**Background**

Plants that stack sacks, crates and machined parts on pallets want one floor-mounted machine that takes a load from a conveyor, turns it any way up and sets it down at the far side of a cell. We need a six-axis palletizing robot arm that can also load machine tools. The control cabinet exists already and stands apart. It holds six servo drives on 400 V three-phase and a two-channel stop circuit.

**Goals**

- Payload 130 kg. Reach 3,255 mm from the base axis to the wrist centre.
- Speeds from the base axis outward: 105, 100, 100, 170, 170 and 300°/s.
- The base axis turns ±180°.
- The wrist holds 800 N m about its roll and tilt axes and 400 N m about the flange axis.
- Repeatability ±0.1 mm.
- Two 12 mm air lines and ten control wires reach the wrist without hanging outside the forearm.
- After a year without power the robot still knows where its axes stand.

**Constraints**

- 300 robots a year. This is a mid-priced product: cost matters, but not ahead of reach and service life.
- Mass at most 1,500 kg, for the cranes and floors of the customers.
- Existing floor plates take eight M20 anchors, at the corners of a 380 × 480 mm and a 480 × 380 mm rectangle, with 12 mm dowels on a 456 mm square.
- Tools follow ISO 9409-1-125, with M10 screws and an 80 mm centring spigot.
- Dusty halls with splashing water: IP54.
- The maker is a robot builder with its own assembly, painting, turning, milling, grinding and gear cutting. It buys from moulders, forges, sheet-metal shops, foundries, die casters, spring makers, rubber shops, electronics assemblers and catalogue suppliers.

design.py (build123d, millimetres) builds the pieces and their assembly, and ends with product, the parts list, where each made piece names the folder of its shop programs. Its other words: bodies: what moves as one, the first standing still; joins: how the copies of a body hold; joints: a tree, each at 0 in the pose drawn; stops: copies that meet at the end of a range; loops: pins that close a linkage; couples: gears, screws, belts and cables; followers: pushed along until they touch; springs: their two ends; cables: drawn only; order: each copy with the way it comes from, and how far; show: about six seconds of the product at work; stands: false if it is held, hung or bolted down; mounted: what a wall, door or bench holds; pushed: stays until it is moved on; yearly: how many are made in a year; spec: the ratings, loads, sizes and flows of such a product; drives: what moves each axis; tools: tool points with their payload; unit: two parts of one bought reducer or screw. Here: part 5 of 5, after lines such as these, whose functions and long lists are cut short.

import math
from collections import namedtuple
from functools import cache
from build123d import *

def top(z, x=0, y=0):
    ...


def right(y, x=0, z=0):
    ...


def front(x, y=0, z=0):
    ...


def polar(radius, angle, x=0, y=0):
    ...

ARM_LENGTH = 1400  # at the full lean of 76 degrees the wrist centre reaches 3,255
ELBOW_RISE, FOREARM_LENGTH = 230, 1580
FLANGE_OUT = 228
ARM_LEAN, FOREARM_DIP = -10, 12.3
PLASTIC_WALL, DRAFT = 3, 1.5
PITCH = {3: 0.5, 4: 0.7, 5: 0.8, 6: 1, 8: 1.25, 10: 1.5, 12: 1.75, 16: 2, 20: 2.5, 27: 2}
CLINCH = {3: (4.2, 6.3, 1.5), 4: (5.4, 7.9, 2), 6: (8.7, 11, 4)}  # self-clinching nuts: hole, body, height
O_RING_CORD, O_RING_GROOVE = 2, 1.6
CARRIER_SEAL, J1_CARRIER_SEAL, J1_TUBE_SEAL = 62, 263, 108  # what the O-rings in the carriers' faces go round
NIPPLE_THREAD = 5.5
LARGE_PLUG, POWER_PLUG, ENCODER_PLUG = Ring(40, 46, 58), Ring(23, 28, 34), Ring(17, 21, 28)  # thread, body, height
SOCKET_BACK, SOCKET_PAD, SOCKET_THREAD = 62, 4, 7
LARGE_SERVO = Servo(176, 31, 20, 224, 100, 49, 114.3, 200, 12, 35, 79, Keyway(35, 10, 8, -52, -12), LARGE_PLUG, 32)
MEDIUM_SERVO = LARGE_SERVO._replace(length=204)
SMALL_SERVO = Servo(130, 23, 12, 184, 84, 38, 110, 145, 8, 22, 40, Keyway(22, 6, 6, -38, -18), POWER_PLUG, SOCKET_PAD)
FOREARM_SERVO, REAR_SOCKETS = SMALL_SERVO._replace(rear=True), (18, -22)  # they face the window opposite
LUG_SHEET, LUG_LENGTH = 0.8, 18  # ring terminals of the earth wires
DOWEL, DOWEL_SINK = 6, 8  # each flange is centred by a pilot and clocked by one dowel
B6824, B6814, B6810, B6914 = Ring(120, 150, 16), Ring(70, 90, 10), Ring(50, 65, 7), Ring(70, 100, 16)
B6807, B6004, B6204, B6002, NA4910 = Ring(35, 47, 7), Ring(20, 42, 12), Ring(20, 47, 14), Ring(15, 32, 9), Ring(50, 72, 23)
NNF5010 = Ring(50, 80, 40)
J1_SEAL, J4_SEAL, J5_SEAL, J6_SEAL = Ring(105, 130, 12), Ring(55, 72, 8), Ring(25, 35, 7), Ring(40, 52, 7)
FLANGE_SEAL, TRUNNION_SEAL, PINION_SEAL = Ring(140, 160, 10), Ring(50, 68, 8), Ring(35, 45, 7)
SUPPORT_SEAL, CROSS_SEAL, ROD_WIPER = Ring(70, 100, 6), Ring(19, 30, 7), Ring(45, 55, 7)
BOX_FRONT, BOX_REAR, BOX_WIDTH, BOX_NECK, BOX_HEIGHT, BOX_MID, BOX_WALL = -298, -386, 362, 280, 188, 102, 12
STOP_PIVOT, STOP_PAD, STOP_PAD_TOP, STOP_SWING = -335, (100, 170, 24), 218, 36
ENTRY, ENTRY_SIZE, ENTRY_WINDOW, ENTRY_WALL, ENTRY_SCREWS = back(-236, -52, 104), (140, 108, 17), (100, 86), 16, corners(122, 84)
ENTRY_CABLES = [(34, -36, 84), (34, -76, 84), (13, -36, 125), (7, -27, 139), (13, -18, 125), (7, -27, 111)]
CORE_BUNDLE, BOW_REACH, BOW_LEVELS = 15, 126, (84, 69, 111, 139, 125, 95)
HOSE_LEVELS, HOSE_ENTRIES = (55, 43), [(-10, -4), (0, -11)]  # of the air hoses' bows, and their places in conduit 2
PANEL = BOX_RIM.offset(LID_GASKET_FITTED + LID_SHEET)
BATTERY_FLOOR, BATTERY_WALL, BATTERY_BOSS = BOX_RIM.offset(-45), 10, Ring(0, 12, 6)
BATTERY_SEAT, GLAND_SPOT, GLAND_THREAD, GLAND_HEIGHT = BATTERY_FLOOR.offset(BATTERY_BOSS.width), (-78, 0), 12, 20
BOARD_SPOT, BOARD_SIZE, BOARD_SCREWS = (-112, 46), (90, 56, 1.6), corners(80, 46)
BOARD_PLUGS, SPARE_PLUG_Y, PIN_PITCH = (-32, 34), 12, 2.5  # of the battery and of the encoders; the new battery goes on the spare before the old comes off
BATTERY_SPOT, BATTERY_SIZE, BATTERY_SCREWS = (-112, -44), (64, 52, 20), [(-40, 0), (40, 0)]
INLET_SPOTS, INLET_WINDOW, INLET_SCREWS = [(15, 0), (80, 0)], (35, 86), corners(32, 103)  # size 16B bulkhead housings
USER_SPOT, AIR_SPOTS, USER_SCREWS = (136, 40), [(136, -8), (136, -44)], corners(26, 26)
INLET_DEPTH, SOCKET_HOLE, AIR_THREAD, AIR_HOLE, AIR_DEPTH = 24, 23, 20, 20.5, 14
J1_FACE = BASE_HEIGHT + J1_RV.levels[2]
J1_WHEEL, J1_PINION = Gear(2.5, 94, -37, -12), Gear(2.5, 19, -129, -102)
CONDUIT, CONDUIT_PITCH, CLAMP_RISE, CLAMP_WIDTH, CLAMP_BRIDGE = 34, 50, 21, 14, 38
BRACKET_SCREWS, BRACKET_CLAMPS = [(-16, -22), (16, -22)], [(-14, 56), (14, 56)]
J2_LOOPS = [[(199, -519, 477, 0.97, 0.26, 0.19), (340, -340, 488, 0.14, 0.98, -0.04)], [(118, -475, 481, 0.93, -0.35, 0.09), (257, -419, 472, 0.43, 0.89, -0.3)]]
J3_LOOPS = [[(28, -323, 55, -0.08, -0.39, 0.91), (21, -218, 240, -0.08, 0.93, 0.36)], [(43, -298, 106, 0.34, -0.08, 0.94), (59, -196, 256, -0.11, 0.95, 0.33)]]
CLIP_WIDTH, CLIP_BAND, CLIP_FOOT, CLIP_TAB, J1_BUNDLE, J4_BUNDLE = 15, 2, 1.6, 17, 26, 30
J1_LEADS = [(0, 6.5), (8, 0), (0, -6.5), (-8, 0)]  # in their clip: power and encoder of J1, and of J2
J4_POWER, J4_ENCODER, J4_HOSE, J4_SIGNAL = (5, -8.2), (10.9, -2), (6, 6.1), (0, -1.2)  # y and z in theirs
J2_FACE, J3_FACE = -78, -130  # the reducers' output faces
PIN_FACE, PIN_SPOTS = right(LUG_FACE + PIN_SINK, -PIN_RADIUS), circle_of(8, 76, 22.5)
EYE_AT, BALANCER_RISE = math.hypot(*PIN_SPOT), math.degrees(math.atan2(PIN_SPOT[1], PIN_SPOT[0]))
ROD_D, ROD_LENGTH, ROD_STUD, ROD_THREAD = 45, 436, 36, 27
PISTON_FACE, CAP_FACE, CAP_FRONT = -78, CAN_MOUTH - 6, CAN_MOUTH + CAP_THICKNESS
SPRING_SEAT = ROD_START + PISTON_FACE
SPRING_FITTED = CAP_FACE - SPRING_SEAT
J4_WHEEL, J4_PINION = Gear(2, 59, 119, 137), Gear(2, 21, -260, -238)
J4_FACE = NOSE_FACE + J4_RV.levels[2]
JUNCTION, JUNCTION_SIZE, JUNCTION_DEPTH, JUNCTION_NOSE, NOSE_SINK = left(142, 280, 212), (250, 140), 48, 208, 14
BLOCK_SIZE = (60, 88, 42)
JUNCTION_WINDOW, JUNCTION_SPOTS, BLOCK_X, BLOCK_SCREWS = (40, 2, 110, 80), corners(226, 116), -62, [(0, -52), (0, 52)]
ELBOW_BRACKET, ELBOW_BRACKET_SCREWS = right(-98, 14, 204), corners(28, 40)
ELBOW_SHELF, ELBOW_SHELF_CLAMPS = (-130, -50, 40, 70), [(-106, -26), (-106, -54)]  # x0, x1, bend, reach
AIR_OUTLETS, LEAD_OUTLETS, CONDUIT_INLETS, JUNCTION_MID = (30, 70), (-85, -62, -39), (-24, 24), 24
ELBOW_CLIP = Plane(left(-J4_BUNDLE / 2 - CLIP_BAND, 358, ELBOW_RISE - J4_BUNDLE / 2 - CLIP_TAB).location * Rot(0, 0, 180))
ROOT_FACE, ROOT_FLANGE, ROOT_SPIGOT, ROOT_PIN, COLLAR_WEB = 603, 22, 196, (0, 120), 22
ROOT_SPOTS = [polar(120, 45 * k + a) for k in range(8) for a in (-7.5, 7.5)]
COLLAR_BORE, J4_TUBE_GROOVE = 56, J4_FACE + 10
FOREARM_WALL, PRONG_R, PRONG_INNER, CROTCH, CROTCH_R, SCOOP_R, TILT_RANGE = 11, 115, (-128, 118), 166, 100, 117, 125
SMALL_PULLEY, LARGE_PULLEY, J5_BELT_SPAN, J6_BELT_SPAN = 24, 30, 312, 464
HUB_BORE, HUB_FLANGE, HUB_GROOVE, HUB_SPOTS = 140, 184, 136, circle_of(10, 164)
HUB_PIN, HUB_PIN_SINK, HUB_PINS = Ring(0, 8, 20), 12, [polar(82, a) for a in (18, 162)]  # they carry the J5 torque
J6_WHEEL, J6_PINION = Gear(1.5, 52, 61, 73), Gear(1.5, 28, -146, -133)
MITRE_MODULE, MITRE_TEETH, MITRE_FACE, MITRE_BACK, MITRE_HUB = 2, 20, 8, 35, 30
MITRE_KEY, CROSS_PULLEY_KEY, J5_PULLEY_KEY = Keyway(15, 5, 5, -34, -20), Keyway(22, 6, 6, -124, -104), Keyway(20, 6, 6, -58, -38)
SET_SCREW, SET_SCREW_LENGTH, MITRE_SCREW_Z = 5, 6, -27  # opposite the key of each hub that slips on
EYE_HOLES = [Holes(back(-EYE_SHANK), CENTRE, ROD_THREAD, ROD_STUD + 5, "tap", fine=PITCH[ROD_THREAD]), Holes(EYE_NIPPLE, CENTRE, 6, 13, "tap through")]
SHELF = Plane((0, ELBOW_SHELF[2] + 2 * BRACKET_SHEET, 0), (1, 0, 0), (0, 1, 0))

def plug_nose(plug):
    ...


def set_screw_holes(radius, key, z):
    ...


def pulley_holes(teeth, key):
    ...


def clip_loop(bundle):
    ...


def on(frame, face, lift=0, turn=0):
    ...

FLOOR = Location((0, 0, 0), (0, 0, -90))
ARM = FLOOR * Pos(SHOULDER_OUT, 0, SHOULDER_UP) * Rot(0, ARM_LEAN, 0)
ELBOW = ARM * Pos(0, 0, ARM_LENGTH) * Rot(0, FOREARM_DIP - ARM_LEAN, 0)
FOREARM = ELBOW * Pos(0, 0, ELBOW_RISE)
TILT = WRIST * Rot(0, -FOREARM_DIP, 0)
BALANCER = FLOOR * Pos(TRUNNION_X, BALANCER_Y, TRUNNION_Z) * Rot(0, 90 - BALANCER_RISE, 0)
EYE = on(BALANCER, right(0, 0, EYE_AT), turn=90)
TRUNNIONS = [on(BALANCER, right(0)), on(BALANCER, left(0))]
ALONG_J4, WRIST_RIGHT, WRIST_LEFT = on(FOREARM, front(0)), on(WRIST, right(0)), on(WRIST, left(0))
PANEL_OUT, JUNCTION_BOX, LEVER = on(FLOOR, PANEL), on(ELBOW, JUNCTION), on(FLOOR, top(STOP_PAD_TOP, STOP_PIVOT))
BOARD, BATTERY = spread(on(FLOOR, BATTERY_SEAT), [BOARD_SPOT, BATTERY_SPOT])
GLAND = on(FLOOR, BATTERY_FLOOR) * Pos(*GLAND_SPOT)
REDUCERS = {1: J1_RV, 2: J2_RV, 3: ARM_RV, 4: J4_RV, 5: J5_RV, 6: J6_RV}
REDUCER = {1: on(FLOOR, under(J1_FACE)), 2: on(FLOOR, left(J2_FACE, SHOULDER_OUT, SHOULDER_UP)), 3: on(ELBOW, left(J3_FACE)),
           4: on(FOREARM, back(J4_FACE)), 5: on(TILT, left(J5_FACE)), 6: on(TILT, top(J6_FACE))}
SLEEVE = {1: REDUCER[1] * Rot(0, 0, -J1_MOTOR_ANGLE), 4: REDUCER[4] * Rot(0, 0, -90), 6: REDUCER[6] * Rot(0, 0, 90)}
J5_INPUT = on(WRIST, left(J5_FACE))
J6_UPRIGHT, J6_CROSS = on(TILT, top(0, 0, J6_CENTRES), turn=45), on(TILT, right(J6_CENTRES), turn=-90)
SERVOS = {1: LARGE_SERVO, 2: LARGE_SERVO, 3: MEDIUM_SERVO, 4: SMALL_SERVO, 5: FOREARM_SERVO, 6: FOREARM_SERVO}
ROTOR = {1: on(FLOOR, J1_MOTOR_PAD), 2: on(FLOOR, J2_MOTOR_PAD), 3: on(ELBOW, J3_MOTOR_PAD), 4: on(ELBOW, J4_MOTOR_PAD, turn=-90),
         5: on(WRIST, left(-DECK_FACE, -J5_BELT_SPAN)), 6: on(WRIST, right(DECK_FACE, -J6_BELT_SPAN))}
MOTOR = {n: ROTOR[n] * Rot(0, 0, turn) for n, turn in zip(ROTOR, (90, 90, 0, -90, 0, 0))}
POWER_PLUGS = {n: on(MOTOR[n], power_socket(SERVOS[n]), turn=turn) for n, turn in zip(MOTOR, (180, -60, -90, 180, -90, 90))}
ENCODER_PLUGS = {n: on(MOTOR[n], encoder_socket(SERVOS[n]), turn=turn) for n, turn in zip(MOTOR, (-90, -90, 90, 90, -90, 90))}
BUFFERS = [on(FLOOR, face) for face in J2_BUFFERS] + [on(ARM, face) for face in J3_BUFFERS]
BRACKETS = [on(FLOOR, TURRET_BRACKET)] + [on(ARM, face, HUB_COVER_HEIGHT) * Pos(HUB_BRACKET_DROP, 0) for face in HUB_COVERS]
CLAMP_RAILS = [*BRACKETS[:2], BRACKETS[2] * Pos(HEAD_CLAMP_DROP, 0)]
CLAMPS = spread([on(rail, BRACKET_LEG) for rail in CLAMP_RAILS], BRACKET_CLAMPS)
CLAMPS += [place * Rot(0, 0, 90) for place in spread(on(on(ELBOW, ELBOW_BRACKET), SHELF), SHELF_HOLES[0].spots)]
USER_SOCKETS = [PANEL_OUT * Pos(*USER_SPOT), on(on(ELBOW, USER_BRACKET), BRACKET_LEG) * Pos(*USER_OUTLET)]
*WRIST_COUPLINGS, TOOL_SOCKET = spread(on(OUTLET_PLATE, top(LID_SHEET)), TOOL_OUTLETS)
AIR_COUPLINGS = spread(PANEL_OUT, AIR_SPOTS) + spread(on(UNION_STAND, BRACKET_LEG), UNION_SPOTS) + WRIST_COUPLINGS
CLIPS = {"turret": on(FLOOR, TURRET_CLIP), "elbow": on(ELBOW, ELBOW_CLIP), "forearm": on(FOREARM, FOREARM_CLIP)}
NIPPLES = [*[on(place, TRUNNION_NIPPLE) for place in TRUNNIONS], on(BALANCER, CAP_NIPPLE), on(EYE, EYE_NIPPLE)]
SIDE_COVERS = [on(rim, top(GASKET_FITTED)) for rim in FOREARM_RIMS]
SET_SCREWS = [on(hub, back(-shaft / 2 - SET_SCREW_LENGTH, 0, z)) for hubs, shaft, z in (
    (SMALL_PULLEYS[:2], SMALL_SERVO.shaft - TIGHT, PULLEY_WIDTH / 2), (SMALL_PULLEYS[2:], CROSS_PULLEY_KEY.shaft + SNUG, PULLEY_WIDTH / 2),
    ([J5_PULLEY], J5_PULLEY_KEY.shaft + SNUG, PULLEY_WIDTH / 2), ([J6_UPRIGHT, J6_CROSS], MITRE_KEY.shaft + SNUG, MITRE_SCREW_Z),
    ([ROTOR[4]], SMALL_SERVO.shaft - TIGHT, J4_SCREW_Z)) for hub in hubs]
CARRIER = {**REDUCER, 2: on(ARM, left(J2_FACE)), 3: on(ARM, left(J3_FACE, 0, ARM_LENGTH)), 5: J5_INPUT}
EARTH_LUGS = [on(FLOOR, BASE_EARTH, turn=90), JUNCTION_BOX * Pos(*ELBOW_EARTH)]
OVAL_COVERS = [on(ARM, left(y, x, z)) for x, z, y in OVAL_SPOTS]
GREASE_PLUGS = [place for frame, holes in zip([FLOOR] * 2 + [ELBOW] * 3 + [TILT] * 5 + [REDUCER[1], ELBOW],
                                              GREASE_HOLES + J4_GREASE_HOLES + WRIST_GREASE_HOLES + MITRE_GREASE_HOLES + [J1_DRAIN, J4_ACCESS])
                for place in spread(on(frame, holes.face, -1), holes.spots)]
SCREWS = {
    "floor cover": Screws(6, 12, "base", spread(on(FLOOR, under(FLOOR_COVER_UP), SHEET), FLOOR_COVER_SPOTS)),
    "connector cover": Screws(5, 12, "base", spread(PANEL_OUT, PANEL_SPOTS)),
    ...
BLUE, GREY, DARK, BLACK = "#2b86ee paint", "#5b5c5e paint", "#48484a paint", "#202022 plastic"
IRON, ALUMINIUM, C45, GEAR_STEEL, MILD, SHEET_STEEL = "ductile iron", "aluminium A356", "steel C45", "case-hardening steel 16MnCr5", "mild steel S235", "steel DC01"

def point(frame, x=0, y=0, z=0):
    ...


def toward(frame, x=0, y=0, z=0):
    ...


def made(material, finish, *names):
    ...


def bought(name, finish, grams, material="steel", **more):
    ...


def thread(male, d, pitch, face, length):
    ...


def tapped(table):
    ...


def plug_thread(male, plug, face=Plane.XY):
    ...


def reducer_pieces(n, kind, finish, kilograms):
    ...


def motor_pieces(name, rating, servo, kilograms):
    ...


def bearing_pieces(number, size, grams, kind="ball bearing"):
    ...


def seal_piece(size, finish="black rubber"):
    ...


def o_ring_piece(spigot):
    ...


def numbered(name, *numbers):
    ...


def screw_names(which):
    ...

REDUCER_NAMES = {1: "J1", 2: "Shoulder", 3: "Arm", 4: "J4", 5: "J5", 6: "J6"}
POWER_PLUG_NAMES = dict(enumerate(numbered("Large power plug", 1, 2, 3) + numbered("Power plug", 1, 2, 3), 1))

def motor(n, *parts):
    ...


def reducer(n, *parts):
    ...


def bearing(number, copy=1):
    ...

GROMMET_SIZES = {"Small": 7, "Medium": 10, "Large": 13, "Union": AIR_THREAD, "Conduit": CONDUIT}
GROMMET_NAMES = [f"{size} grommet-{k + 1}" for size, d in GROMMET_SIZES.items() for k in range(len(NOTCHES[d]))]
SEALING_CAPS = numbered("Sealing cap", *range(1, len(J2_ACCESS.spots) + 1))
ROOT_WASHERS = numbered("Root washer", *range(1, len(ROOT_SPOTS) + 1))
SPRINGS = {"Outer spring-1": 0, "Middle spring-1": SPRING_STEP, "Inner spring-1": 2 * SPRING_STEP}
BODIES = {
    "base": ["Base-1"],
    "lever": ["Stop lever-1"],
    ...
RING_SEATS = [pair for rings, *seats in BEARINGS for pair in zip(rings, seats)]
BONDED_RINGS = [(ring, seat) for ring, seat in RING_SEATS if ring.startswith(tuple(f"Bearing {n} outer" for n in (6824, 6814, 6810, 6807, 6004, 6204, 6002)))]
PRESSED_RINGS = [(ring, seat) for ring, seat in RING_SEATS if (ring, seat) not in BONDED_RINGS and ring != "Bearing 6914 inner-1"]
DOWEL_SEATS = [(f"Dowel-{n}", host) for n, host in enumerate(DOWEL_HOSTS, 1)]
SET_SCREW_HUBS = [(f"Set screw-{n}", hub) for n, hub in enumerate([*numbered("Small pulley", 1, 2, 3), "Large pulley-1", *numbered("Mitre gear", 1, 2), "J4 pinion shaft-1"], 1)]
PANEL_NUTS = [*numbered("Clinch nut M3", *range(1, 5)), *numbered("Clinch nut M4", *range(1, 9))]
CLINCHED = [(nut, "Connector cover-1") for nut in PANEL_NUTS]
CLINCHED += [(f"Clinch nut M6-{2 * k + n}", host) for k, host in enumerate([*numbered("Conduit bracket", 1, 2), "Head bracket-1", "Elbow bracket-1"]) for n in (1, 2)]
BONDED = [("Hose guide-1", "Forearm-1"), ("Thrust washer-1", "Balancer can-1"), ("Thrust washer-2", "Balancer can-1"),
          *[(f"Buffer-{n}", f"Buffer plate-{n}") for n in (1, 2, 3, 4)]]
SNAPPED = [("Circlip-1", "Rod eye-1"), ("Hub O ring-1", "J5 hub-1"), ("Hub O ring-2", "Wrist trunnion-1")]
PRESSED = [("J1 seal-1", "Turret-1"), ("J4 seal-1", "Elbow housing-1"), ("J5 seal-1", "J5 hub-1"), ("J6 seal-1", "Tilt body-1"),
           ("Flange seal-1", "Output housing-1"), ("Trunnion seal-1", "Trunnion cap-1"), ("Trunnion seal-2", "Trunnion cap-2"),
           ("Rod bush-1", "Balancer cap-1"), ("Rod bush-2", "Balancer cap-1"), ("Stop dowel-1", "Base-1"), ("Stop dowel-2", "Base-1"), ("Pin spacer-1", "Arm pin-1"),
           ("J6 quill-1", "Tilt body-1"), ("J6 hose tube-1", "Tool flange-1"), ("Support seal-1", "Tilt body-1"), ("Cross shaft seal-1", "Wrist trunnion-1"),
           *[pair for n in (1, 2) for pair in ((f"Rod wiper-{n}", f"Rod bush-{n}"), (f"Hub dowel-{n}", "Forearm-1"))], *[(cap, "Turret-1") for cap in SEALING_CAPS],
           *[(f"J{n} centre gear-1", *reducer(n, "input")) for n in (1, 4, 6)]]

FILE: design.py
def whole_body(name):
    """A body's copies, with the bearing rings and dowels that sit on them, and its screws."""
    return [*BODIES[name], *[copy for copy, seat in RING_SEATS + DOWEL_SEATS + SET_SCREW_HUBS + CLINCHED if seat in BODIES[name]],
            *[screw for which, row in SCREWS.items() if row.body == name for screw in screw_names(which)]]


def hinge(name, carrier, moves, frame, limits=None, pose=0):
    joint = {"name": name, "type": "hinge", "on": carrier, "moves": moves, "at": point(frame), "axis": toward(frame, z=1)}
    return {**joint, "range": [limit - pose for limit in limits]} if limits else joint


def put(names, frame=None, travel=0):
    """A step of the order: the copies come in along a frame's z, from that far out."""
    names = [names] if isinstance(names, str) else names
    return {"put": names, "from": toward(frame, z=math.copysign(1, travel)), "travel": abs(travel)} if travel else {"put": names}


def screw_in(which, travel=0):
    return put(screw_names(which), SCREWS[which].places[0], travel or SCREWS[which].length + 5)


def aside(name, steps, frame, travel):
    """A group that is built on the bench and then fitted."""
    return [{"group": name, "steps": steps}, put("@" + name, frame, travel)]


def plug_in(n):
    travel = 90 if SERVOS[n].rear else SOCKET_THREAD + 2
    return [put(POWER_PLUG_NAMES[n], POWER_PLUGS[n], travel), put(f"Encoder plug-{n}", ENCODER_PLUGS[n], travel)]


def fit_motor(n, ring, *more):
    return [*aside(f"J{n} motor", [put(motor(n)), put(ring, MOTOR[n], -90), *more], MOTOR[n], 320), screw_in(f"J{n} motor"), *plug_in(n)]


def fit_reducer(n, ring, *more):
    unit = reducer(n, "case", "carrier") if n in (2, 3) else reducer(n)  # the J2 and J3 input gears go in on their motors
    return aside(f"J{n} reducer", [put(unit), put(ring, REDUCER[n], 50), put(f"Dowel-{n}", REDUCER[n], 60), *more], REDUCER[n], -200)


def input_gear(n):
    return [put(reducer(n, "input"), MOTOR[n], -80), screw_in(f"J{n} input gear")]


def output_dowel(n):
    return put(f"Dowel-{len(REDUCERS) + n}", CARRIER[n], -50)


def grease_plugs(*numbers):
    return [put(f"Grease plug-{n}", GREASE_PLUGS[n - 1], 15) for n in numbers]


def set_screw(n, travel=30):
    return put(f"Set screw-{n}", SET_SCREWS[n - 1], travel)


def nipple(n):
    return put(f"Grease nipple-{n}", NIPPLES[n - 1], 15)


def fit_belt(n, side, pulley, screw):
    """The belt slides onto the motor's pulley, and the driven pulley into the belt; its set screw is tightened between the strands."""
    return [put(f"J{n} belt-1", side, 30), *aside(f"J{n} pulley", [put(pulley), set_screw(screw)], side, 30)]


def fit_wrist_motor(n, copy):
    steps = [put(motor(n)), put(f"Motor plate-{copy}", MOTOR[n], -50), screw_in(f"J{n} motor"), put(f"Small pulley-{copy}", MOTOR[n], -30), set_screw(copy)]
    return [*aside(f"J{n} motor", steps, MOTOR[n], -260), screw_in(f"J{n} plate")]


def clamps_on(bracket, which, first):
    return [put(bracket), put(numbered("Clinch nut M6", first, first + 1), CLAMPS[first], -8),
            put(numbered("Conduit clamp", first, first + 1), CLAMPS[first], 20), screw_in(which)]


def fit_trunnion(n, side):
    axis = TRUNNIONS[n - 1]
    return [put(f"Trunnion pin-{n}", axis, 70), screw_in(f"{side} trunnion"), put(bearing("NA4910", n), axis, 45),
            *aside(f"{side} cap", [put(f"Trunnion cap-{n}"), put(f"Trunnion seal-{n}", axis, 15)], axis, 20), screw_in(f"{side} cap"), nipple(n)]


def fit_buffers(which, *numbers):
    names = screw_names(which)
    return [step for n, pair in zip(numbers, (names[:2], names[2:])) for step in (
        *aside(f"buffer {n}", [put(f"Buffer plate-{n}"), put(f"Buffer-{n}", BUFFERS[n - 1], 10)], BUFFERS[n - 1], 10), put(pair, BUFFERS[n - 1], 50))]


def fit_couplings(*numbers):
    place = AIR_COUPLINGS[numbers[0]]
    return [put(numbered("Air coupling", *numbers), place, 20), put(numbered("Coupling nut", *numbers), place, -20)]


def into_foot(names, out):
    """Parts that go up into the lower arm's open foot, and then onto its hub."""
    return {"put": names, "path": [toward(ARM, y=-out), toward(ARM, z=-125)]}


BASE_STEPS = [
    put("Base-1"), put("Floor cover-1", FLOOR, -20), screw_in("floor cover"),
    put(numbered("Stop dowel", 1, 2), FLOOR, 30), put("Stop lever-1", FLOOR, 30), put("Shoulder screw-1", FLOOR, 45),
    *fit_reducer(1, "J1 O ring-1", put("J1 tube O ring-1", FLOOR, -10), put("J1 cable tube-1", FLOOR, -190), screw_in("J1 tube"),
                 put("J1 centre gear-1", FLOOR, 80), put("J1 gear spacer-1", FLOOR, 50), put(bearing(6824), FLOOR, 50)),
    screw_in("J1 case"), *grease_plugs(15), output_dowel(1), put("J1 carrier O ring-1", FLOOR, 90),
    *aside("turret", [put("Turret-1"), put("J1 seal-1", FLOOR, -80), put("Stop pin-1", FLOOR, -60), screw_in("stop pin")], FLOOR, 160),
    screw_in("J1 output", 600),
    put(numbered("Grease plug", 1, 2), FLOOR, 15), put(numbered("Grease plug", 3, 4), MOTOR[2], 15),
    *fit_motor(1, "Large motor O ring-1", put("J1 pinion-1", FLOOR, -80), screw_in("J1 pinion")),
    *fit_reducer(2, "Shoulder O ring-1"), screw_in("J2 case"), put("Small cable clamp-1", CLIPS["turret"], 30), screw_in("turret clip"),
    *fit_buffers("J2 buffers", 1, 2)]
ARM_STEPS = [
    output_dowel(2), put("Lower arm-1", REDUCER[2], -60), screw_in("J2 output", 400), put(SEALING_CAPS, MOTOR[2], 15),
    *fit_motor(2, "Large motor O ring-2", *input_gear(2)),
    *fit_buffers("J3 buffers", 3, 4)]
BALANCER_STEPS = [
    put("Balancer can-1"), *[put(f"Thrust washer-{n}", axis, 10) for n, axis in enumerate(TRUNNIONS, 1)],
    *aside("piston", [put("Balancer rod-1"), put("Balancer piston-1", BALANCER, -20), screw_in("piston")], BALANCER, 500),
    put(list(SPRINGS), BALANCER, 570),
    *aside("cap", [put("Balancer cap-1"), put("Rod bush-1", BALANCER, 45), put("Rod bush-2", BALANCER, -45),
                   put("Rod wiper-1", BALANCER, 15), put("Rod wiper-2", BALANCER, -15), nipple(3)], BALANCER, 210), screw_in("balancer cap"),
    *aside("eye", [put("Rod eye-1"), put(bearing("NNF5010"), EYE, 55), put("Circlip-1", EYE, 15), nipple(4)], BALANCER, 45), put("Pin spacer-1", EYE, -20),
    put("Balancer lid-1", BALANCER, -10), screw_in("balancer lid")]
ELBOW_STEPS = [
    put("Elbow housing-1"), put(numbered("Grease plug", 5, 6), MOTOR[3], 15),
    *fit_reducer(3, "Arm O ring-1"), screw_in("J3 case"), *fit_motor(3, "Large motor O ring-3", *input_gear(3)),
    put(["J4 seal-1", "Pinion seal-1"], ALONG_J4, 70), *grease_plugs(7, 8),
    *aside("J4 shaft", [put("J4 pinion shaft-1"), put(bearing(6807), MOTOR[4], 235)], ALONG_J4, 280),
    *fit_reducer(4, "J4 O ring-1", put("J4 centre gear-1", REDUCER[4], 45), put("J4 gear spacer-1", REDUCER[4], 20), put(bearing(6814), REDUCER[4], 20)),
    screw_in("J4 case"),
    *fit_motor(4, "Wrist motor O ring-1"), set_screw(7, 70), *grease_plugs(16), output_dowel(3), output_dowel(4),
    put("Carrier O ring-1", ALONG_J4, 10), put("Collar-1", ALONG_J4, 115), screw_in("J4 output"),
    *aside("J4 tube", [put("J4 cable tube-1"), put("J4 tube O ring-1", ALONG_J4, -195)], ALONG_J4, 230), screw_in("J4 tube"), put("Dowel-13", ALONG_J4, 20)]
TILT_STEPS = [
    put("Tilt body-1"), put("J6 seal-1", TILT, -45), *grease_plugs(*range(9, 15)),
    *aside("quill", [put("J6 quill-1"), put(bearing(6002, 1), TILT, -15), put(bearing(6002, 2), TILT, 15), put("J6 pinion shaft-1", TILT, -120),
                     put("Small key-1", on(J6_UPRIGHT, front(0)), 10), put("Mitre gear-1", TILT, 25), set_screw(5)], TILT, -150),
    *fit_reducer(6, "J6 O ring-1", put("J6 centre gear-1", TILT, 30), put("J6 gear spacer-1", TILT, 15), put(bearing(6810), TILT, 15)),
    *aside("output housing", [put("Output housing-1"), put("Flange seal-1", TILT, -15)], TILT, -60), screw_in("J6 case"), output_dowel(6), put("Carrier O ring-3", TILT, -20),
    *aside("tool flange", [put("Tool flange-1"), put("J6 hose tube-1", TILT, 25)], TILT, -110), screw_in("J6 output"),
    put(bearing(6914), WRIST_LEFT, 30), put("Support seal-1", WRIST_LEFT, 15),
    *fit_reducer(5, "J5 O ring-1"), screw_in("J5 case"), put("Cheek guard-1", TILT, 240), put("Column guard-1", TILT, 240), screw_in("wrist guards")]
FOREARM_STEPS = [
    put("Forearm-1"), {"put": ["Large cable clamp-2"], "path": [toward(FOREARM, y=-5), toward(FOREARM, 80, 0, -70), toward(FOREARM, y=-190)]}, screw_in("forearm clip", 200),
    put("Hose guide-1", ALONG_J4, 400), put("Outlet gasket-1", ALONG_J4, 300),
    *aside("outlet plate", [put("Outlet plate-1"), *fit_couplings(5, 6), put("Tool socket-1", TOOL_SOCKET, 20), put("Coupling nut-7", TOOL_SOCKET, -20)], ALONG_J4, 300),
    screw_in("outlet plate", 300),
    *aside("tilt body", TILT_STEPS, ALONG_J4, 280), output_dowel(5), put("Carrier O ring-2", WRIST_RIGHT, 50), put(numbered("Hub dowel", 1, 2), WRIST_RIGHT, 30),
    *aside("J5 hub", [put("J5 hub-1"), put("J5 seal-1", J5_INPUT, 35),
                      *aside("J5 shaft", [put("J5 input shaft-1"), put(bearing(6004, 1), J5_INPUT, 55)], J5_INPUT, 70),
                      put(bearing(6004, 2), WRIST_RIGHT, 45), put("Shim washer-1", WRIST_RIGHT, 30),
                      put(numbered("Large key", 1, 2), on(J5_INPUT, front(0)), 10), put("Hub O ring-1", WRIST_RIGHT, -60)], WRIST_RIGHT, 90),
    screw_in("J5 hub"), screw_in("J5 output"),
    *aside("wrist trunnion", [put("Wrist trunnion-1"), put("Cross shaft seal-1", WRIST_LEFT, 60), put("Mesh shim-1", WRIST_LEFT, -65),
                              *aside("cross shaft", [put("J6 cross shaft-1"), put(bearing(6204), WRIST_LEFT, -90)], WRIST_LEFT, 90),
                              put(bearing(6002, 3), WRIST_LEFT, -35), put("Large key-3", on(J6_CROSS, front(0)), 10),
                              {"put": ["Small key-2"], "path": [toward(J6_CROSS, x=5), toward(J6_CROSS, z=25)]},
                              put("Mitre gear-2", J6_CROSS, 25), set_screw(6), put("Hub O ring-2", WRIST_LEFT, -80)], WRIST_LEFT, 100),
    screw_in("wrist trunnion"), *fit_wrist_motor(5, 1), *fit_wrist_motor(6, 2), *plug_in(5), *plug_in(6),
    *fit_belt(5, WRIST_RIGHT, "Large pulley-1", 4), *fit_belt(6, WRIST_LEFT, "Small pulley-3", 3)]
HARNESS_STEPS = [
    *aside("turret bracket", clamps_on("Conduit bracket-1", "turret clamps", 1), BRACKETS[0], 20), screw_in("turret bracket"),
    put("Hub cover-2", BRACKETS[2], 130), *aside("head bracket", clamps_on("Head bracket-1", "head clamps", 5), BRACKETS[2], 110),
    into_foot(["Hub cover-1"], 20), *aside("foot bracket", clamps_on("Conduit bracket-2", "foot clamps", 3), BRACKETS[1], 180), screw_in("arm brackets"),
    *aside("elbow bracket", [*clamps_on("Elbow bracket-1", "elbow clamps", 7), put("Hose ring-1", CLAMPS[6], 20), screw_in("hose ring", 95)],
           on(ELBOW, ELBOW_BRACKET), 80), screw_in("elbow bracket"),
    put("Socket bracket-1", ELBOW, 20), screw_in("socket bracket"), put("User socket-2", ALONG_J4, 20), screw_in("elbow socket"),
    put("Large cable clamp-1", JUNCTION_BOX, 180), screw_in("elbow clip", 180), put("Junction gasket-1", JUNCTION_BOX, 10),
    put("Connector block-1", JUNCTION_BOX, 20), screw_in("connector block"), put("Earth lug-2", JUNCTION_BOX, 50), screw_in("elbow earth"),
    *aside("air unions", [put("Union bracket-1"), *fit_couplings(3, 4), put(numbered("Union grommet", 1, 2), AIR_COUPLINGS[2], 15)], JUNCTION_BOX, 20),
    screw_in("union bracket", 50), put([name for name in GROMMET_NAMES if "Union" not in name], JUNCTION_BOX, 50), put("Junction cover-1", JUNCTION_BOX, 50),
    screw_in("junction cover"),
    put(numbered("Oval cover", 1, 2), OVAL_COVERS[0], 10), screw_in("oval covers"),
    put("Cover gasket-1", SIDE_COVERS[0], 40), put("Cover gasket-2", SIDE_COVERS[1], 40),
    put("Side cover-1", SIDE_COVERS[0], 40), screw_in("right cover"), put("Side cover-2", SIDE_COVERS[1], 40), screw_in("left cover"),
    put("Cable gland frame-1", PANEL_OUT, 240), screw_in("entry frame", 240), put("Earth lug-1", PANEL_OUT, 160), screw_in("base earth", 160),
    put("Cable gland-1", PANEL_OUT, 60), put(["Battery board-1", "Battery pack-1"], PANEL_OUT, 50), screw_in("board", 50), screw_in("battery", 50),
    put(["Connector gasket-1", "Battery gasket-1"], PANEL_OUT, 10), put("Battery cover-1", PANEL_OUT, 10), screw_in("battery cover"),
    *aside("connector cover", [put("Connector cover-1"), put(PANEL_NUTS, PANEL_OUT, -10),
                               put([*numbered("Base connector", 1, 2), "User socket-1"], PANEL_OUT, 30), screw_in("base connectors"),
                               screw_in("base socket"), *fit_couplings(1, 2)], PANEL_OUT, 30),
    screw_in("connector cover")]


def via(body, frame, *stations):
    """Points of a cable on one body, each (x, y, z, and its heading) in a frame."""
    return [[body, point(frame, *s[:3]), toward(frame, *Vector(s[3:]).normalized())] for s in stations]


def cable(d, *runs, finish="black rubber"):
    return {"d": d, "finish": finish, "through": [station for run in runs for station in run]}


def to_power(body, n):
    return via(body, on(POWER_PLUGS[n], plug_nose(SERVOS[n].plug)), (0, 0, 0, 0, 0, -1))


def to_encoder(body, n):
    return via(body, on(ENCODER_PLUGS[n], plug_nose(ENCODER_PLUG)), (0, 0, 0, 0, 0, -1))


def from_inlet(inlet, aside, z):
    return (PANEL.origin.X + INLET_DEPTH, aside - INLET_SPOTS[inlet][0], z, 1, 0, 0)


def bow(start, level, entry_y, entry_z):
    """From the back of the connector cover to the entry frame, by four quarter turns that reach behind the battery's room."""
    x, y, z = start
    r = (ENTRY.origin.X - ENTRY_SIZE[2] - x) / 4
    # Each turn: its centre, its sense, and the headings along it
    turns = [((x, y + r), 1, (0, 45, 90)), ((x + 2 * r, BOW_REACH - r), -1, (90, 45, 0, -45, -90)), ((x + 4 * r, entry_y + r), 1, (-90, -45, 0))]
    plan = [(polar(r, heading - 90 * sense, *centre), polar(1, heading)) for centre, sense, headings in turns for heading in headings]
    half_turn = r * math.pi / 4
    heights = [(z, 0), ((z + level) / 2, (level - z) / half_turn), *[(level, 0)] * (len(plan) - 4),
               ((level + entry_z) / 2, (entry_z - level) / half_turn), (entry_z, 0)]
    return via("base", FLOOR, *[(*spot, height, *way, rise) for (spot, way), (height, rise) in zip(plan, heights)])


def service_bow(k, aside=0):
    return bow(from_inlet(k % 2, aside, BOW_LEVELS[k])[:3], BOW_LEVELS[k], *ENTRY_CABLES[k][1:])

def hose_bow(k):
    """From an air union on the connector cover into the mouth of conduit 2."""
    (_, y, z), (aside, above) = ENTRY_CABLES[1], HOSE_ENTRIES[k]
    return bow(PANEL.from_local_coords((*AIR_SPOTS[k], -INLET_DEPTH)), HOSE_LEVELS[k], y + aside, z + above)


def into_drum(k, *stations):
    """Through the entry frame, and on through stations in the base's drum."""
    return via("base", FLOOR, (ENTRY.origin.X, *ENTRY_CABLES[k][1:], 1, 0, 0), *stations)


def in_clip(body, bundle, across, out):
    return via(body, on(CLIPS[body], clip_loop(bundle)), *[(across, out, s * CLIP_WIDTH / 2, 0, 0, 1) for s in (-1, 1)])


def up_j1(k):
    """A lead of J1 or J2, from its base connector up the J1 tube to the clip on the turret."""
    x, y, _ = (FLOOR.inverse() * on(CLIPS["turret"], clip_loop(J1_BUNDLE)) * Pos(*J1_LEADS[k])).position
    return [*service_bow(2 + k, 12 * (k % 2)), *into_drum(2 + k, (x - 90, 1.5 * y, ENTRY_CABLES[2 + k][2], 1, 0.1, 0), (x, y, 190, 0, -0.05, 1)),
            *in_clip("turret", J1_BUNDLE, *J1_LEADS[k])]


def conduit(k):
    """One of the two conduits, from the entry frame to the connector block on the elbow."""
    s = 2 * k - 1
    x, y, across = 17 * s, -9 * s, BRACKET_CLAMPS[0][1] - s * CONDUIT_PITCH / 2
    clamped, upward = ([(-22 * way, CLAMP_RISE, across, way, 0, 0), (22 * way, CLAMP_RISE, across, way, 0, 0)] for way in (1, -1))
    shelf_x, shelf_z = ELBOW_BRACKET.origin.X + ELBOW_SHELF_CLAMPS[0][0] + s * CONDUIT_PITCH / 2, ELBOW_BRACKET.origin.Z + SHELF.origin.Y + CLAMP_RISE
    _, entry_y, low = ENTRY_CABLES[k]
    slope = (y - entry_y) / (x - ENTRY.origin.X - ENTRY_WALL)
    return cable(CONDUIT, service_bow(k)[-1:], into_drum(k, (x - 125, y - 125 * slope - 3 * s, low, 1, slope, 0), (x, y, low + 125, 0, 0, 1)),
                 via("turret", FLOOR, (x, y, 310, 0, 0, 1), (x - 58, y - 96, 422, -0.52, -0.85, 0), (-198 + 25 * s, -296 + 3 * s, 412, 0, -1, 0)),
                 via("turret", CLAMP_RAILS[0], *clamped), via("turret", FLOOR, *J2_LOOPS[k]), via("arm", CLAMP_RAILS[1], *upward),
                 via("arm", ARM, (60, -205 + 25 * s, 400, 0.1, 0, 1), (40, -210 + 25 * s, 900, -0.15, 0, 1), (20, -223 + 25 * s, ARM_LENGTH - 180, 0, -0.55, 1)),
                 via("arm", CLAMP_RAILS[2], *upward), via("arm", ARM * Pos(0, 0, ARM_LENGTH), *J3_LOOPS[k]),
                 via("elbow", ELBOW, (shelf_x, -78, shelf_z, 0, 1, 0), (shelf_x, 40 + 10 * s, shelf_z, 0, 1, 0)),
                 via("elbow", JUNCTION_BOX, (-215, CONDUIT_INLETS[1 - k], JUNCTION_MID, 1, 0, 0), (BLOCK_X - BLOCK_SIZE[0] / 2, CONDUIT_INLETS[1 - k], JUNCTION_MID, 1, 0, 0)))


def from_block(outlet, side):
    """From the connector block out through the junction cover's top (side -1) or bottom."""
    return via("elbow", JUNCTION_BOX, *[(LEAD_OUTLETS[outlet], side * y, JUNCTION_MID, 0, side, 0) for y in (BLOCK_SIZE[1] / 2, JUNCTION_SIZE[1] / 2 + 4)])


def through_j4(spot, side=1):
    """From the connector block in through the elbow's window, and along the J4 tube from clip to clip."""
    y, z = side * spot[0], spot[1]
    start, height = JUNCTION.origin.X + BLOCK_X + BLOCK_SIZE[0] / 2, ELBOW_RISE + z
    return [*via("elbow", ELBOW, (start, JUNCTION.origin.Y + JUNCTION_MID + y, height, 1, 0, 0), (298 + y, 112, height, 0, -1, 0), (298 + y, 54, height, 0, -1, 0),
                 *[(ELBOW_CLIP.origin.X + s * CLIP_WIDTH / 2, y, height, 1, 0, 0) for s in (-1, 1)]),
            *via("forearm", FOREARM, (J4_FACE + COLLAR_WEB, y, z, 1, 0, 0)), *in_clip("forearm", J4_BUNDLE, z, -y)]


def to_outlet(outlet, y):
    """Over the J5 motor at this y, and down behind it to the outlet plate."""
    x, end = FOREARM_LENGTH - J5_BELT_SPAN, (FOREARM.inverse() * outlet).position.Y
    return [*via("forearm", FOREARM, (x, y, 94, 1, 0, 0), (x + 78, (y + end) / 2, 48, 1, (end - y) / 60, -1.7)), *via("forearm", outlet, (0, 0, -AIR_DEPTH, 0, 0, 1))]


J1_STAGE, J4_STAGE, J6_STAGE = (wheel.teeth / pinion.teeth for wheel, pinion in ((J1_WHEEL, J1_PINION), (J4_WHEEL, J4_PINION), (J6_WHEEL, J6_PINION)))

product = {
    "name": "Six-axis palletizing robot, 130 kg, 3,255 mm",
    "yearly": 300,
    "pieces": {
        **made(IRON, GREY, "Base", "Collar"),
        **made(IRON, BLUE, "Turret", "Lower arm", "Balancer can", "Balancer cap", "Elbow housing", "Tilt body"),
        **made(IRON, "cast iron", "Balancer piston"),
        **made(ALUMINIUM, BLUE, "Forearm", "Side cover", "Hub cover"),
        **made(GEAR_STEEL, "steel", "J1 centre gear", "J1 pinion", "J4 centre gear", "J4 pinion shaft", "J6 centre gear", "J6 pinion shaft"),
        **made(C45, "steel", "J5 input shaft", "J6 cross shaft", "J6 quill", "Pin spacer"),
        **made(C45, "blackened steel", "Trunnion pin", "Trunnion cap", "Arm pin", "J5 hub", "Wrist trunnion", "Output housing", "Tool flange",
               "J1 cable tube", "J4 cable tube", "J6 hose tube"),
        **made("alloy steel 42CrMo4", "blackened steel", "Stop lever"),
        **made(C45, "#e6c27a zinc steel", "Stop pin"),
        "Rod eye": {"folder": "rod_eye", "material": C45, "finish": "blackened steel", "threads": tapped(EYE_HOLES)},
        "Balancer rod": {"folder": "balancer_rod", "material": "hardened shaft steel", "finish": "steel",
                         "threads": [thread(True, ROD_THREAD, PITCH[ROD_THREAD], top(ROD_LENGTH + ROD_STUD), 7 - ROD_STUD)]},
        **made("spring steel", "black paint", "Outer spring", "Middle spring", "Inner spring"),
        **made("phosphor bronze", "bronze", "Rod bush"),
        **made(MILD, "zinc steel", "Motor plate"),
        **made(SHEET_STEEL, GREY, "Floor cover", "Connector cover", "Battery cover", "Union bracket", "Conduit bracket", "Head bracket", "Socket bracket", "Elbow bracket"),
        **made(SHEET_STEEL, "steel", "Mesh shim", "J1 gear spacer", "J4 gear spacer", "J6 gear spacer"),
        **made(SHEET_STEEL, BLUE, "Balancer lid"),
        **made(SHEET_STEEL, "#ecd463 paint", "Buffer plate"),
        **made("rubber NBR", "#ecd463 rubber", "Buffer"),
        **made("rubber NBR", "black rubber", "Cover gasket", "Connector gasket", "Battery gasket", "Junction gasket", "Outlet gasket"),
        **made(SHEET_STEEL, "#29292b paint", "Cheek guard", "Column guard", "Outlet plate"),
        **made("ABS V0", BLACK, "Oval cover", "Junction cover", "Hose guide"),
        **made("FR4", "green plastic", "Battery board"),
        **reducer_pieces(1, "hollow RV cycloidal reducer, flange 444, 35.6:1, 3136 N m, with seal and main bearings for 20 kN m", GREY, 80),
        # The balancer's pull tilts J2 with 10.8 kN m, and J1 at its peak adds 6.9: 150 kN on a bearing that is rated 588 kN (950 standing)
        **reducer_pieces(2, "through-bolted RV cycloidal reducer, flange 344, 192.75:1, 4900 N m, with seal and two taper roller main bearings 32940 for 22 kN m", BLUE, 75),
        **reducer_pieces(3, "RV cycloidal reducer, flange 325, 192.75:1, 4900 N m, with seal and main bearings for 11 kN m", BLUE, 57),
        # Forearm and load tilt J4 with 3.2 kN m at rest and 6.6 at the peak of J3. Its main bearings are 13 % larger than a 120C's
        # and 46 % further apart, which gives 1.9 times that size's 3.9 kN m
        **reducer_pieces(4, "hollow RV cycloidal reducer, flange 270, 36.75:1, 1176 N m, with seal and main bearings for 7.3 kN m", "steel", 36),
        **reducer_pieces(5, "RV cycloidal reducer, flange 222, 81:1, 1000 N m, with seal and main bearings for 2.7 kN m", BLUE, 13.5),
        **reducer_pieces(6, "hollow RV cycloidal reducer, flange 200, 32.5:1, 490 N m, with seal and main bearings for 1.7 kN m", "steel", 10),
        **motor_pieces("Large", "400 V 7 kW 44.6 N m", LARGE_SERVO, 34),
        **motor_pieces("Elbow", "400 V 5.5 kW 35 N m", MEDIUM_SERVO, 30),
        **motor_pieces("Wrist", "400 V 2.5 kW 12 N m", SMALL_SERVO, 13), **motor_pieces("Forearm", "400 V 2.5 kW 12 N m", FOREARM_SERVO, 13),
        **bearing_pieces(6824, B6824, 560), **bearing_pieces(6814, B6814, 140), **bearing_pieces(6810, B6810, 52), **bearing_pieces(6914, B6914, 340),
        **bearing_pieces(6807, B6807, 30), **bearing_pieces(6004, B6004, 68), **bearing_pieces(6204, B6204, 106), **bearing_pieces(6002, B6002, 30),
        **bearing_pieces("NA4910", NA4910, 300, "needle bearing"), **bearing_pieces("NNF5010", NNF5010, 760, "double-row roller bearing"),
        "J1 seal": seal_piece(J1_SEAL), "J4 seal": seal_piece(J4_SEAL), "J5 seal": seal_piece(J5_SEAL), "J6 seal": seal_piece(J6_SEAL),
        "Flange seal": seal_piece(FLANGE_SEAL), "Trunnion seal": seal_piece(TRUNNION_SEAL, "#a4626c rubber"),
        "Support seal": seal_piece(SUPPORT_SEAL), "Cross shaft seal": seal_piece(CROSS_SEAL),
        "Rod wiper": bought("metal-cased rod wiper 45 x 55 x 7", "black rubber", 15, "rubber NBR"),
        "Sealing cap": bought("rubber-cased sealing cap 25 x 7", "black rubber", 6, "rubber NBR"),
        **{f"{REDUCER_NAMES[n]} O ring": o_ring_piece(REDUCERS[n].spigot) for n in REDUCERS}, "J1 carrier O ring": o_ring_piece(J1_CARRIER_SEAL),
        "Large motor O ring": o_ring_piece(LARGE_SERVO.pilot), "Wrist motor O ring": o_ring_piece(SMALL_SERVO.pilot),
        "Small pulley": bought("timing pulley HTD 24-8M-20, bore 22 with keyway", "steel", 420, threads=tapped(pulley_holes(SMALL_PULLEY, SMALL_SERVO.key))),
        "Large pulley": bought("timing pulley HTD 30-8M-20, bore 20 with keyway", "steel", 720, threads=tapped(pulley_holes(LARGE_PULLEY, J5_PULLEY_KEY))),
        "J5 belt": bought("timing belt HTD 840-8M-20", "black rubber", 95, "rubber CR"),
        "J6 belt": bought("timing belt HTD 1120-8M-20", "black rubber", 125, "rubber CR"),
        "Mitre gear": bought("hardened and ground mitre gear, module 2, 20 teeth, bore 15 with keyway", "steel", 110,
                             threads=tapped(set_screw_holes(MITRE_HUB / 2, MITRE_KEY, MITRE_SCREW_Z))),
        "Small key": bought("parallel key DIN 6885 A 5 x 5 x 14", "steel", 3),
        "Large key": bought("parallel key DIN 6885 A 6 x 6 x 20", "steel", 5),
        "Conduit clamp": bought("split twin conduit clamp, 34 mm", "aluminium", 45, "aluminium"),
        "Hose ring": bought("open hose holder, 38 mm, for the user's conduit", BLACK, 10, "PA6"),
        **{f"{size} cable clamp": bought(f"rubber-lined P-clip DIN 3016, {bundle} x {CLIP_WIDTH}", "zinc steel", 18) for size, bundle in (("Small", J1_BUNDLE), ("Large", J4_BUNDLE))},
        "Cable gland frame": bought("split cable entry frame IP54 with gasket and six strain-relief grommets", BLACK, 240, "PA6"),
        **{name: bought(f"keyed angle plug M{plug.bore}, {rating}", "#4b44a8 paint", grams, "zinc", threads=[plug_thread(False, plug)])
           for name, plug, rating, grams in (("Large power plug", LARGE_PLUG, "630 V 70 A, motor and brake", 480),
                                             ("Power plug", POWER_PLUG, "630 V 30 A, motor and brake", 130), ("Encoder plug", ENCODER_PLUG, "8 pins, encoder", 60))},
        "Tool socket": bought("circular bulkhead socket IP67, 12 pins, 24 V 2 A", "nickel", 30, "brass", threads=[thread(True, AIR_THREAD, 1, Plane.XY, -AIR_DEPTH)]),
        "Base connector": bought("heavy-duty bulkhead connector 16B with modular inserts, 690 V 40 A", "#77797c paint", 380, "aluminium"),
        "User socket": bought("circular flange socket, 26 pins, 5 A", DARK, 45, "aluminium"),
        "Connector block": bought("modular connector block, 690 V 40 A, keyed power, signal and air inserts", "grey plastic", 260, "PA6"),
        "Battery pack": bought("lithium battery pack 3.6 V 8 Ah, three ER14505 in a holder with lead and plug", BLACK, 85, "ABS"),
        "Air coupling": bought("self-sealing push-in bulkhead union for 12 mm hose", "nickel", 45, "brass", threads=[thread(True, AIR_THREAD, 1, Plane.XY, -AIR_DEPTH)]),
        "Coupling nut": bought("lock nut M20 x 1", "nickel", 8, "brass", threads=[thread(False, AIR_THREAD, 1, Plane.XY, 5)]),
        "Cable gland": bought("cable gland IP68 M12 x 1.5, for 3 to 6.5", BLACK, 4, "PA6", threads=[thread(True, GLAND_THREAD, 1.5, Plane.XY, -8)]),
        **{f"Clinch nut M{d}": {"bought": f"CLINCH M{d}"} for d in CLINCH},
        "Earth lug": bought("crimp ring terminal M5 for protective earth", "tin", 2, "copper"),
        "Thrust washer": bought("thrust washer 65 x 88 x 3, bronze with graphite", "bronze", 72, "bronze"),
        "Pinion seal": seal_piece(PINION_SEAL), "J1 tube O ring": o_ring_piece(J1_TUBE_SEAL), "Carrier O ring": o_ring_piece(CARRIER_SEAL),
        **{f"{name} O ring": {"bought": f"ORING {seat - 2 * O_RING_CORD}x{O_RING_CORD}", "material": "rubber NBR"}
           for name, seat in (("J4 tube", COLLAR_BORE), ("Hub", HUB_BORE))},
        "Shoulder screw": bought("shoulder screw ISO 7379 24 x 20, M20", "blackened steel", 250, threads=[thread(True, 20, PITCH[20], Plane.XY, -27)]),
        "Stop dowel": bought("hardened dowel pin ISO 8734 20 m6 x 50", "steel", 123),
        "Dowel": {"bought": f"ISO2338 {DOWEL}x{2 * DOWEL_SINK}"},
        "Hub dowel": {"bought": f"ISO2338 {HUB_PIN.d}x{HUB_PIN.width}"},
        "Shim washer": bought("shim washer DIN 988 20 x 28 x 1", "steel", 2),
        "Root washer": bought("heavy washer DIN 7349 10.5 x 25 x 4, 300 HV", "blackened steel", 13),
        "Grease nipple": bought("grease nipple DIN 71412 A M6", "zinc steel", 3, threads=[thread(True, 6, 1, Plane.XY, -NIPPLE_THREAD)]),
        "Set screw": {"bought": f"ISO4026 M{SET_SCREW}x{SET_SCREW_LENGTH}"},
        "Circlip": bought("circlip DIN 472 80 x 2.5", "blackened steel", 22, "spring steel", flexible=True),
        **{f"{size} grommet": bought(f"slit slide-in cable grommet for {d} mm, for a wall of {PLASTIC_WALL}", "black rubber", 2 + d // 6, "rubber EPDM")
           for size, d in GROMMET_SIZES.items()},
        "Grease plug": bought("taper screw plug DIN 906 M10 x 1", "zinc steel", 4, threads=[thread(True, 10, 1, Plane.XY, -8)]),
        **{f"Screw M{row.d}x{row.length}": {"bought": f"ISO4762 M{row.d}x{row.length}", "finish": "blackened steel"} for row in SCREWS.values()},
    },
    "bodies": {name: whole_body(name) for name in BODIES},
    # Screws and the rod's stud are set in a locking sealant, which also closes the through holes
    "joins": [[*pair, "press"] for pair in PRESSED_RINGS + DOWEL_SEATS + CLINCHED + PRESSED]
             + [[*pair, "snap"] for pair in SNAPPED] + [[*pair, "glue"] for pair in BONDED + BONDED_RINGS],
    "joints": [
        hinge("J1", "base", "turret", on(FLOOR, top(J1_FACE)), (-180, 180)),
        hinge("J2", "turret", "arm", REDUCER[2], (-64, 76), ARM_LEAN),
        hinge("J3", "arm", "elbow", on(ELBOW, right(J3_FACE)), (-74, 100), ARM_LEAN - FOREARM_DIP),
        hinge("J4", "elbow", "forearm", on(ALONG_J4, top(J4_FACE)), (-200, 200)),
        hinge("J5", "forearm", "tilt", WRIST_LEFT, (-TILT_RANGE, TILT_RANGE), 90 - FOREARM_DIP),
        hinge("J6", "tilt", "flange", REDUCER[6], (-360, 360)),
        hinge("stop lever", "base", "lever", LEVER, (-STOP_SWING, STOP_SWING)),
        hinge("balancer swing", "turret", "can", TRUNNIONS[0], (-12, 19), BALANCER_RISE),
        {"name": "balancer stroke", "type": "slide", "on": "can", "moves": "rod", "at": point(BALANCER, z=CAP_FRONT), "axis": toward(BALANCER, z=1), "range": [-2, 151]},
        *[hinge(f"J{n} rotor", carrier, f"J{n} rotor", ROTOR[n]) for n, carrier in zip(ROTOR, ("turret", "turret", "elbow", "elbow", "forearm", "forearm"))],
        *[hinge(name, carrier, name, frame) for name, carrier, frame in (
            ("J1 input", "turret", SLEEVE[1]), ("J4 input", "elbow", SLEEVE[4]), ("J5 input", "tilt", J5_INPUT),
            ("J6 input", "tilt", SLEEVE[6]), ("J6 upright", "tilt", J6_UPRIGHT), ("J6 cross", "tilt", J6_CROSS))],
    ],
    "loops": [{"between": ["rod", "arm"], "at": point(EYE), "axis": toward(EYE, z=1)}],
    "followers": [{"joint": "stop lever", "between": ["Stop lever-1", "Stop pin-1"], "pushed": True}],
    "stops": [{"joint": "stop lever", "at": s * STOP_SWING, "between": ["Stop lever-1", f"Stop dowel-{n}"]} for n, s in ((1, 1), (2, -1))],
    "couples": [
        {"follows": "J1 input", "drive": "J1", "ratio": 35.6, "between": reducer(1, "input", "carrier"), "unit": True},
        {"follows": "J1 rotor", "drive": "J1 input", "ratio": J1_STAGE, "between": ["J1 pinion-1", "J1 centre gear-1"]},
        {"follows": "J2 rotor", "drive": "J2", "ratio": 192.75, "between": reducer(2, "input", "carrier"), "unit": True},
        {"follows": "J3 rotor", "drive": "J3", "ratio": 192.75, "between": reducer(3, "input", "carrier"), "unit": True},
        {"follows": "J4 input", "drive": "J4", "ratio": 36.75, "between": reducer(4, "input", "carrier"), "unit": True},
        {"follows": "J4 rotor", "drive": "J4 input", "ratio": -J4_STAGE, "between": ["J4 pinion shaft-1", "J4 centre gear-1"]},
        {"follows": "J5 input", "drive": "J5", "ratio": -81, "between": reducer(5, "input", "carrier"), "unit": True},
        {"follows": "J5 rotor", "drive": "J5 input", "between": ["Small pulley-1", "Large pulley-1"], "belt": "J5 belt-1"},
        {"follows": "J6 input", "drive": "J6", "ratio": -32.5, "between": reducer(6, "input", "carrier"), "unit": True},
        {"follows": "J6 upright", "drive": "J6 input", "ratio": -J6_STAGE, "between": ["J6 pinion shaft-1", "J6 centre gear-1"]},
        {"follows": "J6 cross", "drive": "J6 upright", "ratio": -1, "between": ["Mitre gear-2", "Mitre gear-1"]},
        {"follows": "J6 rotor", "drive": "J6 cross", "between": ["Small pulley-2", "Small pulley-3"], "belt": "J6 belt-1"},
    ],
    "springs": [{"copy": copy, "from": ["rod", point(BALANCER, z=SPRING_SEAT + step)], "to": ["can", point(BALANCER, z=SPRING_SEAT + SPRING_FITTED - step)]}
                for copy, step in SPRINGS.items()],
    # Each rating is at most the lower of motor and reducer. The balancer takes up to 9,800 N m off J2 and leaves it 4,930 in the worst pose, loaded or empty.
    "drives": [{"joint": f"J{n}", "by": motor(n, "stator", "rotor"), "rated": rated, "peak": peak, "speed": speed, "brake": True, **({"with": "J5"} if n == 6 else {})}
               for n, rated, peak, speed in ((1, 3136, 7840, 105), (2, 4900, 12250, 100), (3, 4900, 12250, 100),
                                             (4, 980, 2450, 170), (5, 1000, 2450, 170), (6, 490, 1225, 300))],
    "tools": [{"on": "Tool flange-1", "at": point(TILT, z=-FLANGE_OUT), "payload_kg": 130}],
    # Rails, all from the cabinet, whose two-channel stop circuit cuts the drives and drops the brakes:
    #   400 V three-phase from six servo drives, by base connector 1: J1 and J2 21 A (40 A peak), J3 17 A (40 A), J4 to J6 7 A (20 A)
    #   24 V from six brake outputs, by base connector 1, in the motors' power leads: 1.2 A each on J1 to J3, 0.8 A on J4 to J6
    #   5 V 0.2 A and serial data for each encoder and its winding thermistor, from its drive, by base connector 2
    #   3.6 V 0.3 mA from the battery pack, through the battery board, into the encoder leads at base connector 2
    #   Protective earth, by base connector 1: to a lug in the base, one on the elbow, and each motor's frame
    # J1 and J2 have leads of their own. Conduit 1 carries power and brakes of J3 to J6 to the connector block on the elbow;
    # conduit 2 their encoders, the user's 26 cores and the two air hoses. Both hoses and 12 of the cores go on through J4 to the wrist.
    # The user's cores join that conduit's bundle behind base connector 2
    "cables": [
        conduit(0), conduit(1), cable(CORE_BUNDLE, service_bow(0)), cable(CORE_BUNDLE, service_bow(1)),
        cable(4, via("base", FLOOR, from_inlet(0, 0, 140), (-398, 32, 154, 0, 1, 0), (-365, 64, 156, 1, 0, 0), (-332, 32, 156, 0, -1, 0), (-326, -106, 156, 0.1, -1, 0)),
              via("base", EARTH_LUGS[0], (LUG_LENGTH, 0, 3.2, -1, 0, 0)), finish="#9ac12e plastic"),
        cable(3, via("elbow", JUNCTION_BOX, (BLOCK_X + BLOCK_SIZE[0] / 2, 30, 8, 1, 0, 0), (10, 42, 6, 0, 1, 0)),
              via("elbow", EARTH_LUGS[1], (LUG_LENGTH, 0, 3.2, -1, 0, 0)), finish="#9ac12e plastic"),
        cable(13, up_j1(0), via("turret", FLOOR, (-42, 6, 468, -1, -0.2, 0), (-140, 60, 474, -0.85, 0.5, 0)), to_power("turret", 1)),
        cable(7, up_j1(1), via("turret", FLOOR, (-56, 28, 560, -0.5, 0, 1), (-86, 34, 633, 0, 0.1, 1)), to_encoder("turret", 1)),
        cable(13, up_j1(2), via("turret", FLOOR, (56, 46, 468, 1, 0.4, 0), (184, 170, 452, 0, 1, 0), (180, 246, 458, 0, 1, 0.4)), to_power("turret", 2)),
        cable(7, up_j1(3), via("turret", FLOOR, (50, 42, 450, 1, 0.3, 0), (218, 170, 436, 0, 1, 0), (220, 250, 440, 0, 1, 0.2),
                                      (224, 330, 545, 0, 0.1, 1)), to_encoder("turret", 2)),
        cable(13, from_block(0, 1), via("elbow", ELBOW, (238, 170, -56, 0, 0, -1), (196, 173, -102, -1, 0, 0)), to_power("elbow", 3)),
        cable(7, from_block(2, 1), via("elbow", ELBOW, (150, 230, 92, -1, 0.5, -0.1)), to_encoder("elbow", 3)),
        cable(10, from_block(0, -1), via("elbow", ELBOW, (172, 128, 326, -0.6, -0.8, 0)), to_power("elbow", 4)),
        cable(7, from_block(1, -1), via("elbow", ELBOW, (160, 124, 362, -1, -0.5, 0.2), (6, 68, 380, -1, -0.2, 0)), to_encoder("elbow", 4)),
        cable(10, through_j4(J4_POWER), via("forearm", FOREARM, (1236, 8, 75, 1, 0, 0), (1286, 62, 76, 0, 1, 0)), to_power("forearm", 5)),
        cable(7, through_j4(J4_ENCODER), via("forearm", FOREARM, (1200, 24, 76, 1, 0, 0), (1246, 64, 76, 0, 1, 0)), to_encoder("forearm", 5)),
        cable(10, through_j4(J4_POWER, -1), via("forearm", FOREARM, (1080, -7, 78, 1, -0.1, 0), (1134, -62, 78, 0, -1, 0)), to_power("forearm", 6)),
        cable(7, through_j4(J4_ENCODER, -1), via("forearm", FOREARM, (1094, -60, 80, 0, -1, 0)), to_encoder("forearm", 6)),
        cable(7, through_j4(J4_SIGNAL), to_outlet(TOOL_SOCKET, -8)),
        *[cable(12, through_j4(J4_HOSE, side), to_outlet(union, 28 * side), finish="blue plastic") for side, union in zip((-1, 1), WRIST_COUPLINGS)],
        cable(10, from_block(2, -1), via("elbow", ELBOW, (240, 90, 390, 0, -1, 0.2)), via("elbow", USER_SOCKETS[1], (0, 0, -50, 0, 0, 1), (0, 0, -10, 0, 0, 1))),
        *[cable(12, via("base", AIR_COUPLINGS[k], (0, 0, -AIR_DEPTH, 0, 0, -1)), hose_bow(k), finish="blue plastic") for k in (0, 1)],
        *[cable(12, via("elbow", JUNCTION_BOX, (BLOCK_X + BLOCK_SIZE[0] / 2, 10 + 16 * k, JUNCTION_MID, 1, 0, 0)),
                via("elbow", AIR_COUPLINGS[2 + k], (0, 0, -AIR_DEPTH, 0, 0, 1)), finish="blue plastic") for k in (0, 1)],
        *[cable(1.6, via("base", BATTERY, (8 * pin - 24, 0, BATTERY_SIZE[2], 0, 0, 1)),
                via("base", BOARD, (4 * pin - 28, -45, 30 + 4 * pin, 0, 1, 0), (BOARD_PLUGS[0], -pin * PIN_PITCH, BOARD_SIZE[2], 0, 0, -1)), finish=f"{colour} plastic")
          for pin, colour in enumerate(("red", "black"))],
        cable(5, via("base", BOARD, *[(BOARD_PLUGS[1], 0, z, 0, 0, 1) for z in (BOARD_SIZE[2], 14)], (BOARD_PLUGS[1], -23, 35, 0, -1, 0)),
              via("base", GLAND, (0, 0, GLAND_HEIGHT, 0, 0, -1), (0, 0, -BATTERY_WALL, 0, 0, -1)),
              via("base", FLOOR, (-340, 30, BOX_MID, 0, -1, 0), (-348, -30, 112, -0.4, -1, 0.2), (*from_inlet(1, 12, 120)[:3], -1, 0, 0))),
    ],
    # The harness is pulled in before the split frame, the clamps, the clips and the covers are closed, and a press closes the balancer
    "order": [*BASE_STEPS, *ARM_STEPS,
              *aside("balancer", BALANCER_STEPS, BALANCER, -600), *fit_trunnion(1, "right"), *fit_trunnion(2, "left"),
              put("Arm pin-1", on(ARM, PIN_FACE), 220), screw_in("arm pin"),
              *aside("elbow", ELBOW_STEPS, REDUCER[3], 120), screw_in("J3 output"),
              *aside("forearm", FOREARM_STEPS, ALONG_J4, 30),
              *[{"put": [name], "path": [toward(ALONG_J4, z=45), toward(ALONG_J4, x, y)]}
                for names in (ROOT_WASHERS, screw_names("forearm root")) for name, (x, y) in zip(names, ROOT_SPOTS)],
              *HARNESS_STEPS],
    "show": [{"move": {"J1": -55, "J2": 48, "J3": 18, "J5": -30}, "seconds": 1.2},
             {"move": {"J2": 15, "J3": 20, "J5": 5}, "seconds": 0.7},
             {"move": {"J1": 55, "J6": 180}, "seconds": 1.3},
             {"move": {"J2": 72, "J3": 55, "J5": -17}, "seconds": 1},
             {"move": {"J1": 20, "J2": 10, "J3": 30, "J4": 90, "J5": -30, "J6": 90}, "seconds": 1.2},
             {"move": {"J1": 0, "J2": 0, "J3": 0, "J4": 0, "J5": 0, "J6": 0}, "seconds": 1}],
    "stands": False,
    "mounted": ["Base-1"],
    # Sealant closes the forearm's root and the seams round the grommets
    "spec": {"grams": 1360000, "volts": 400, "ip": 54, "mates": [["Tool flange-1", "PCD 125"]]},
}
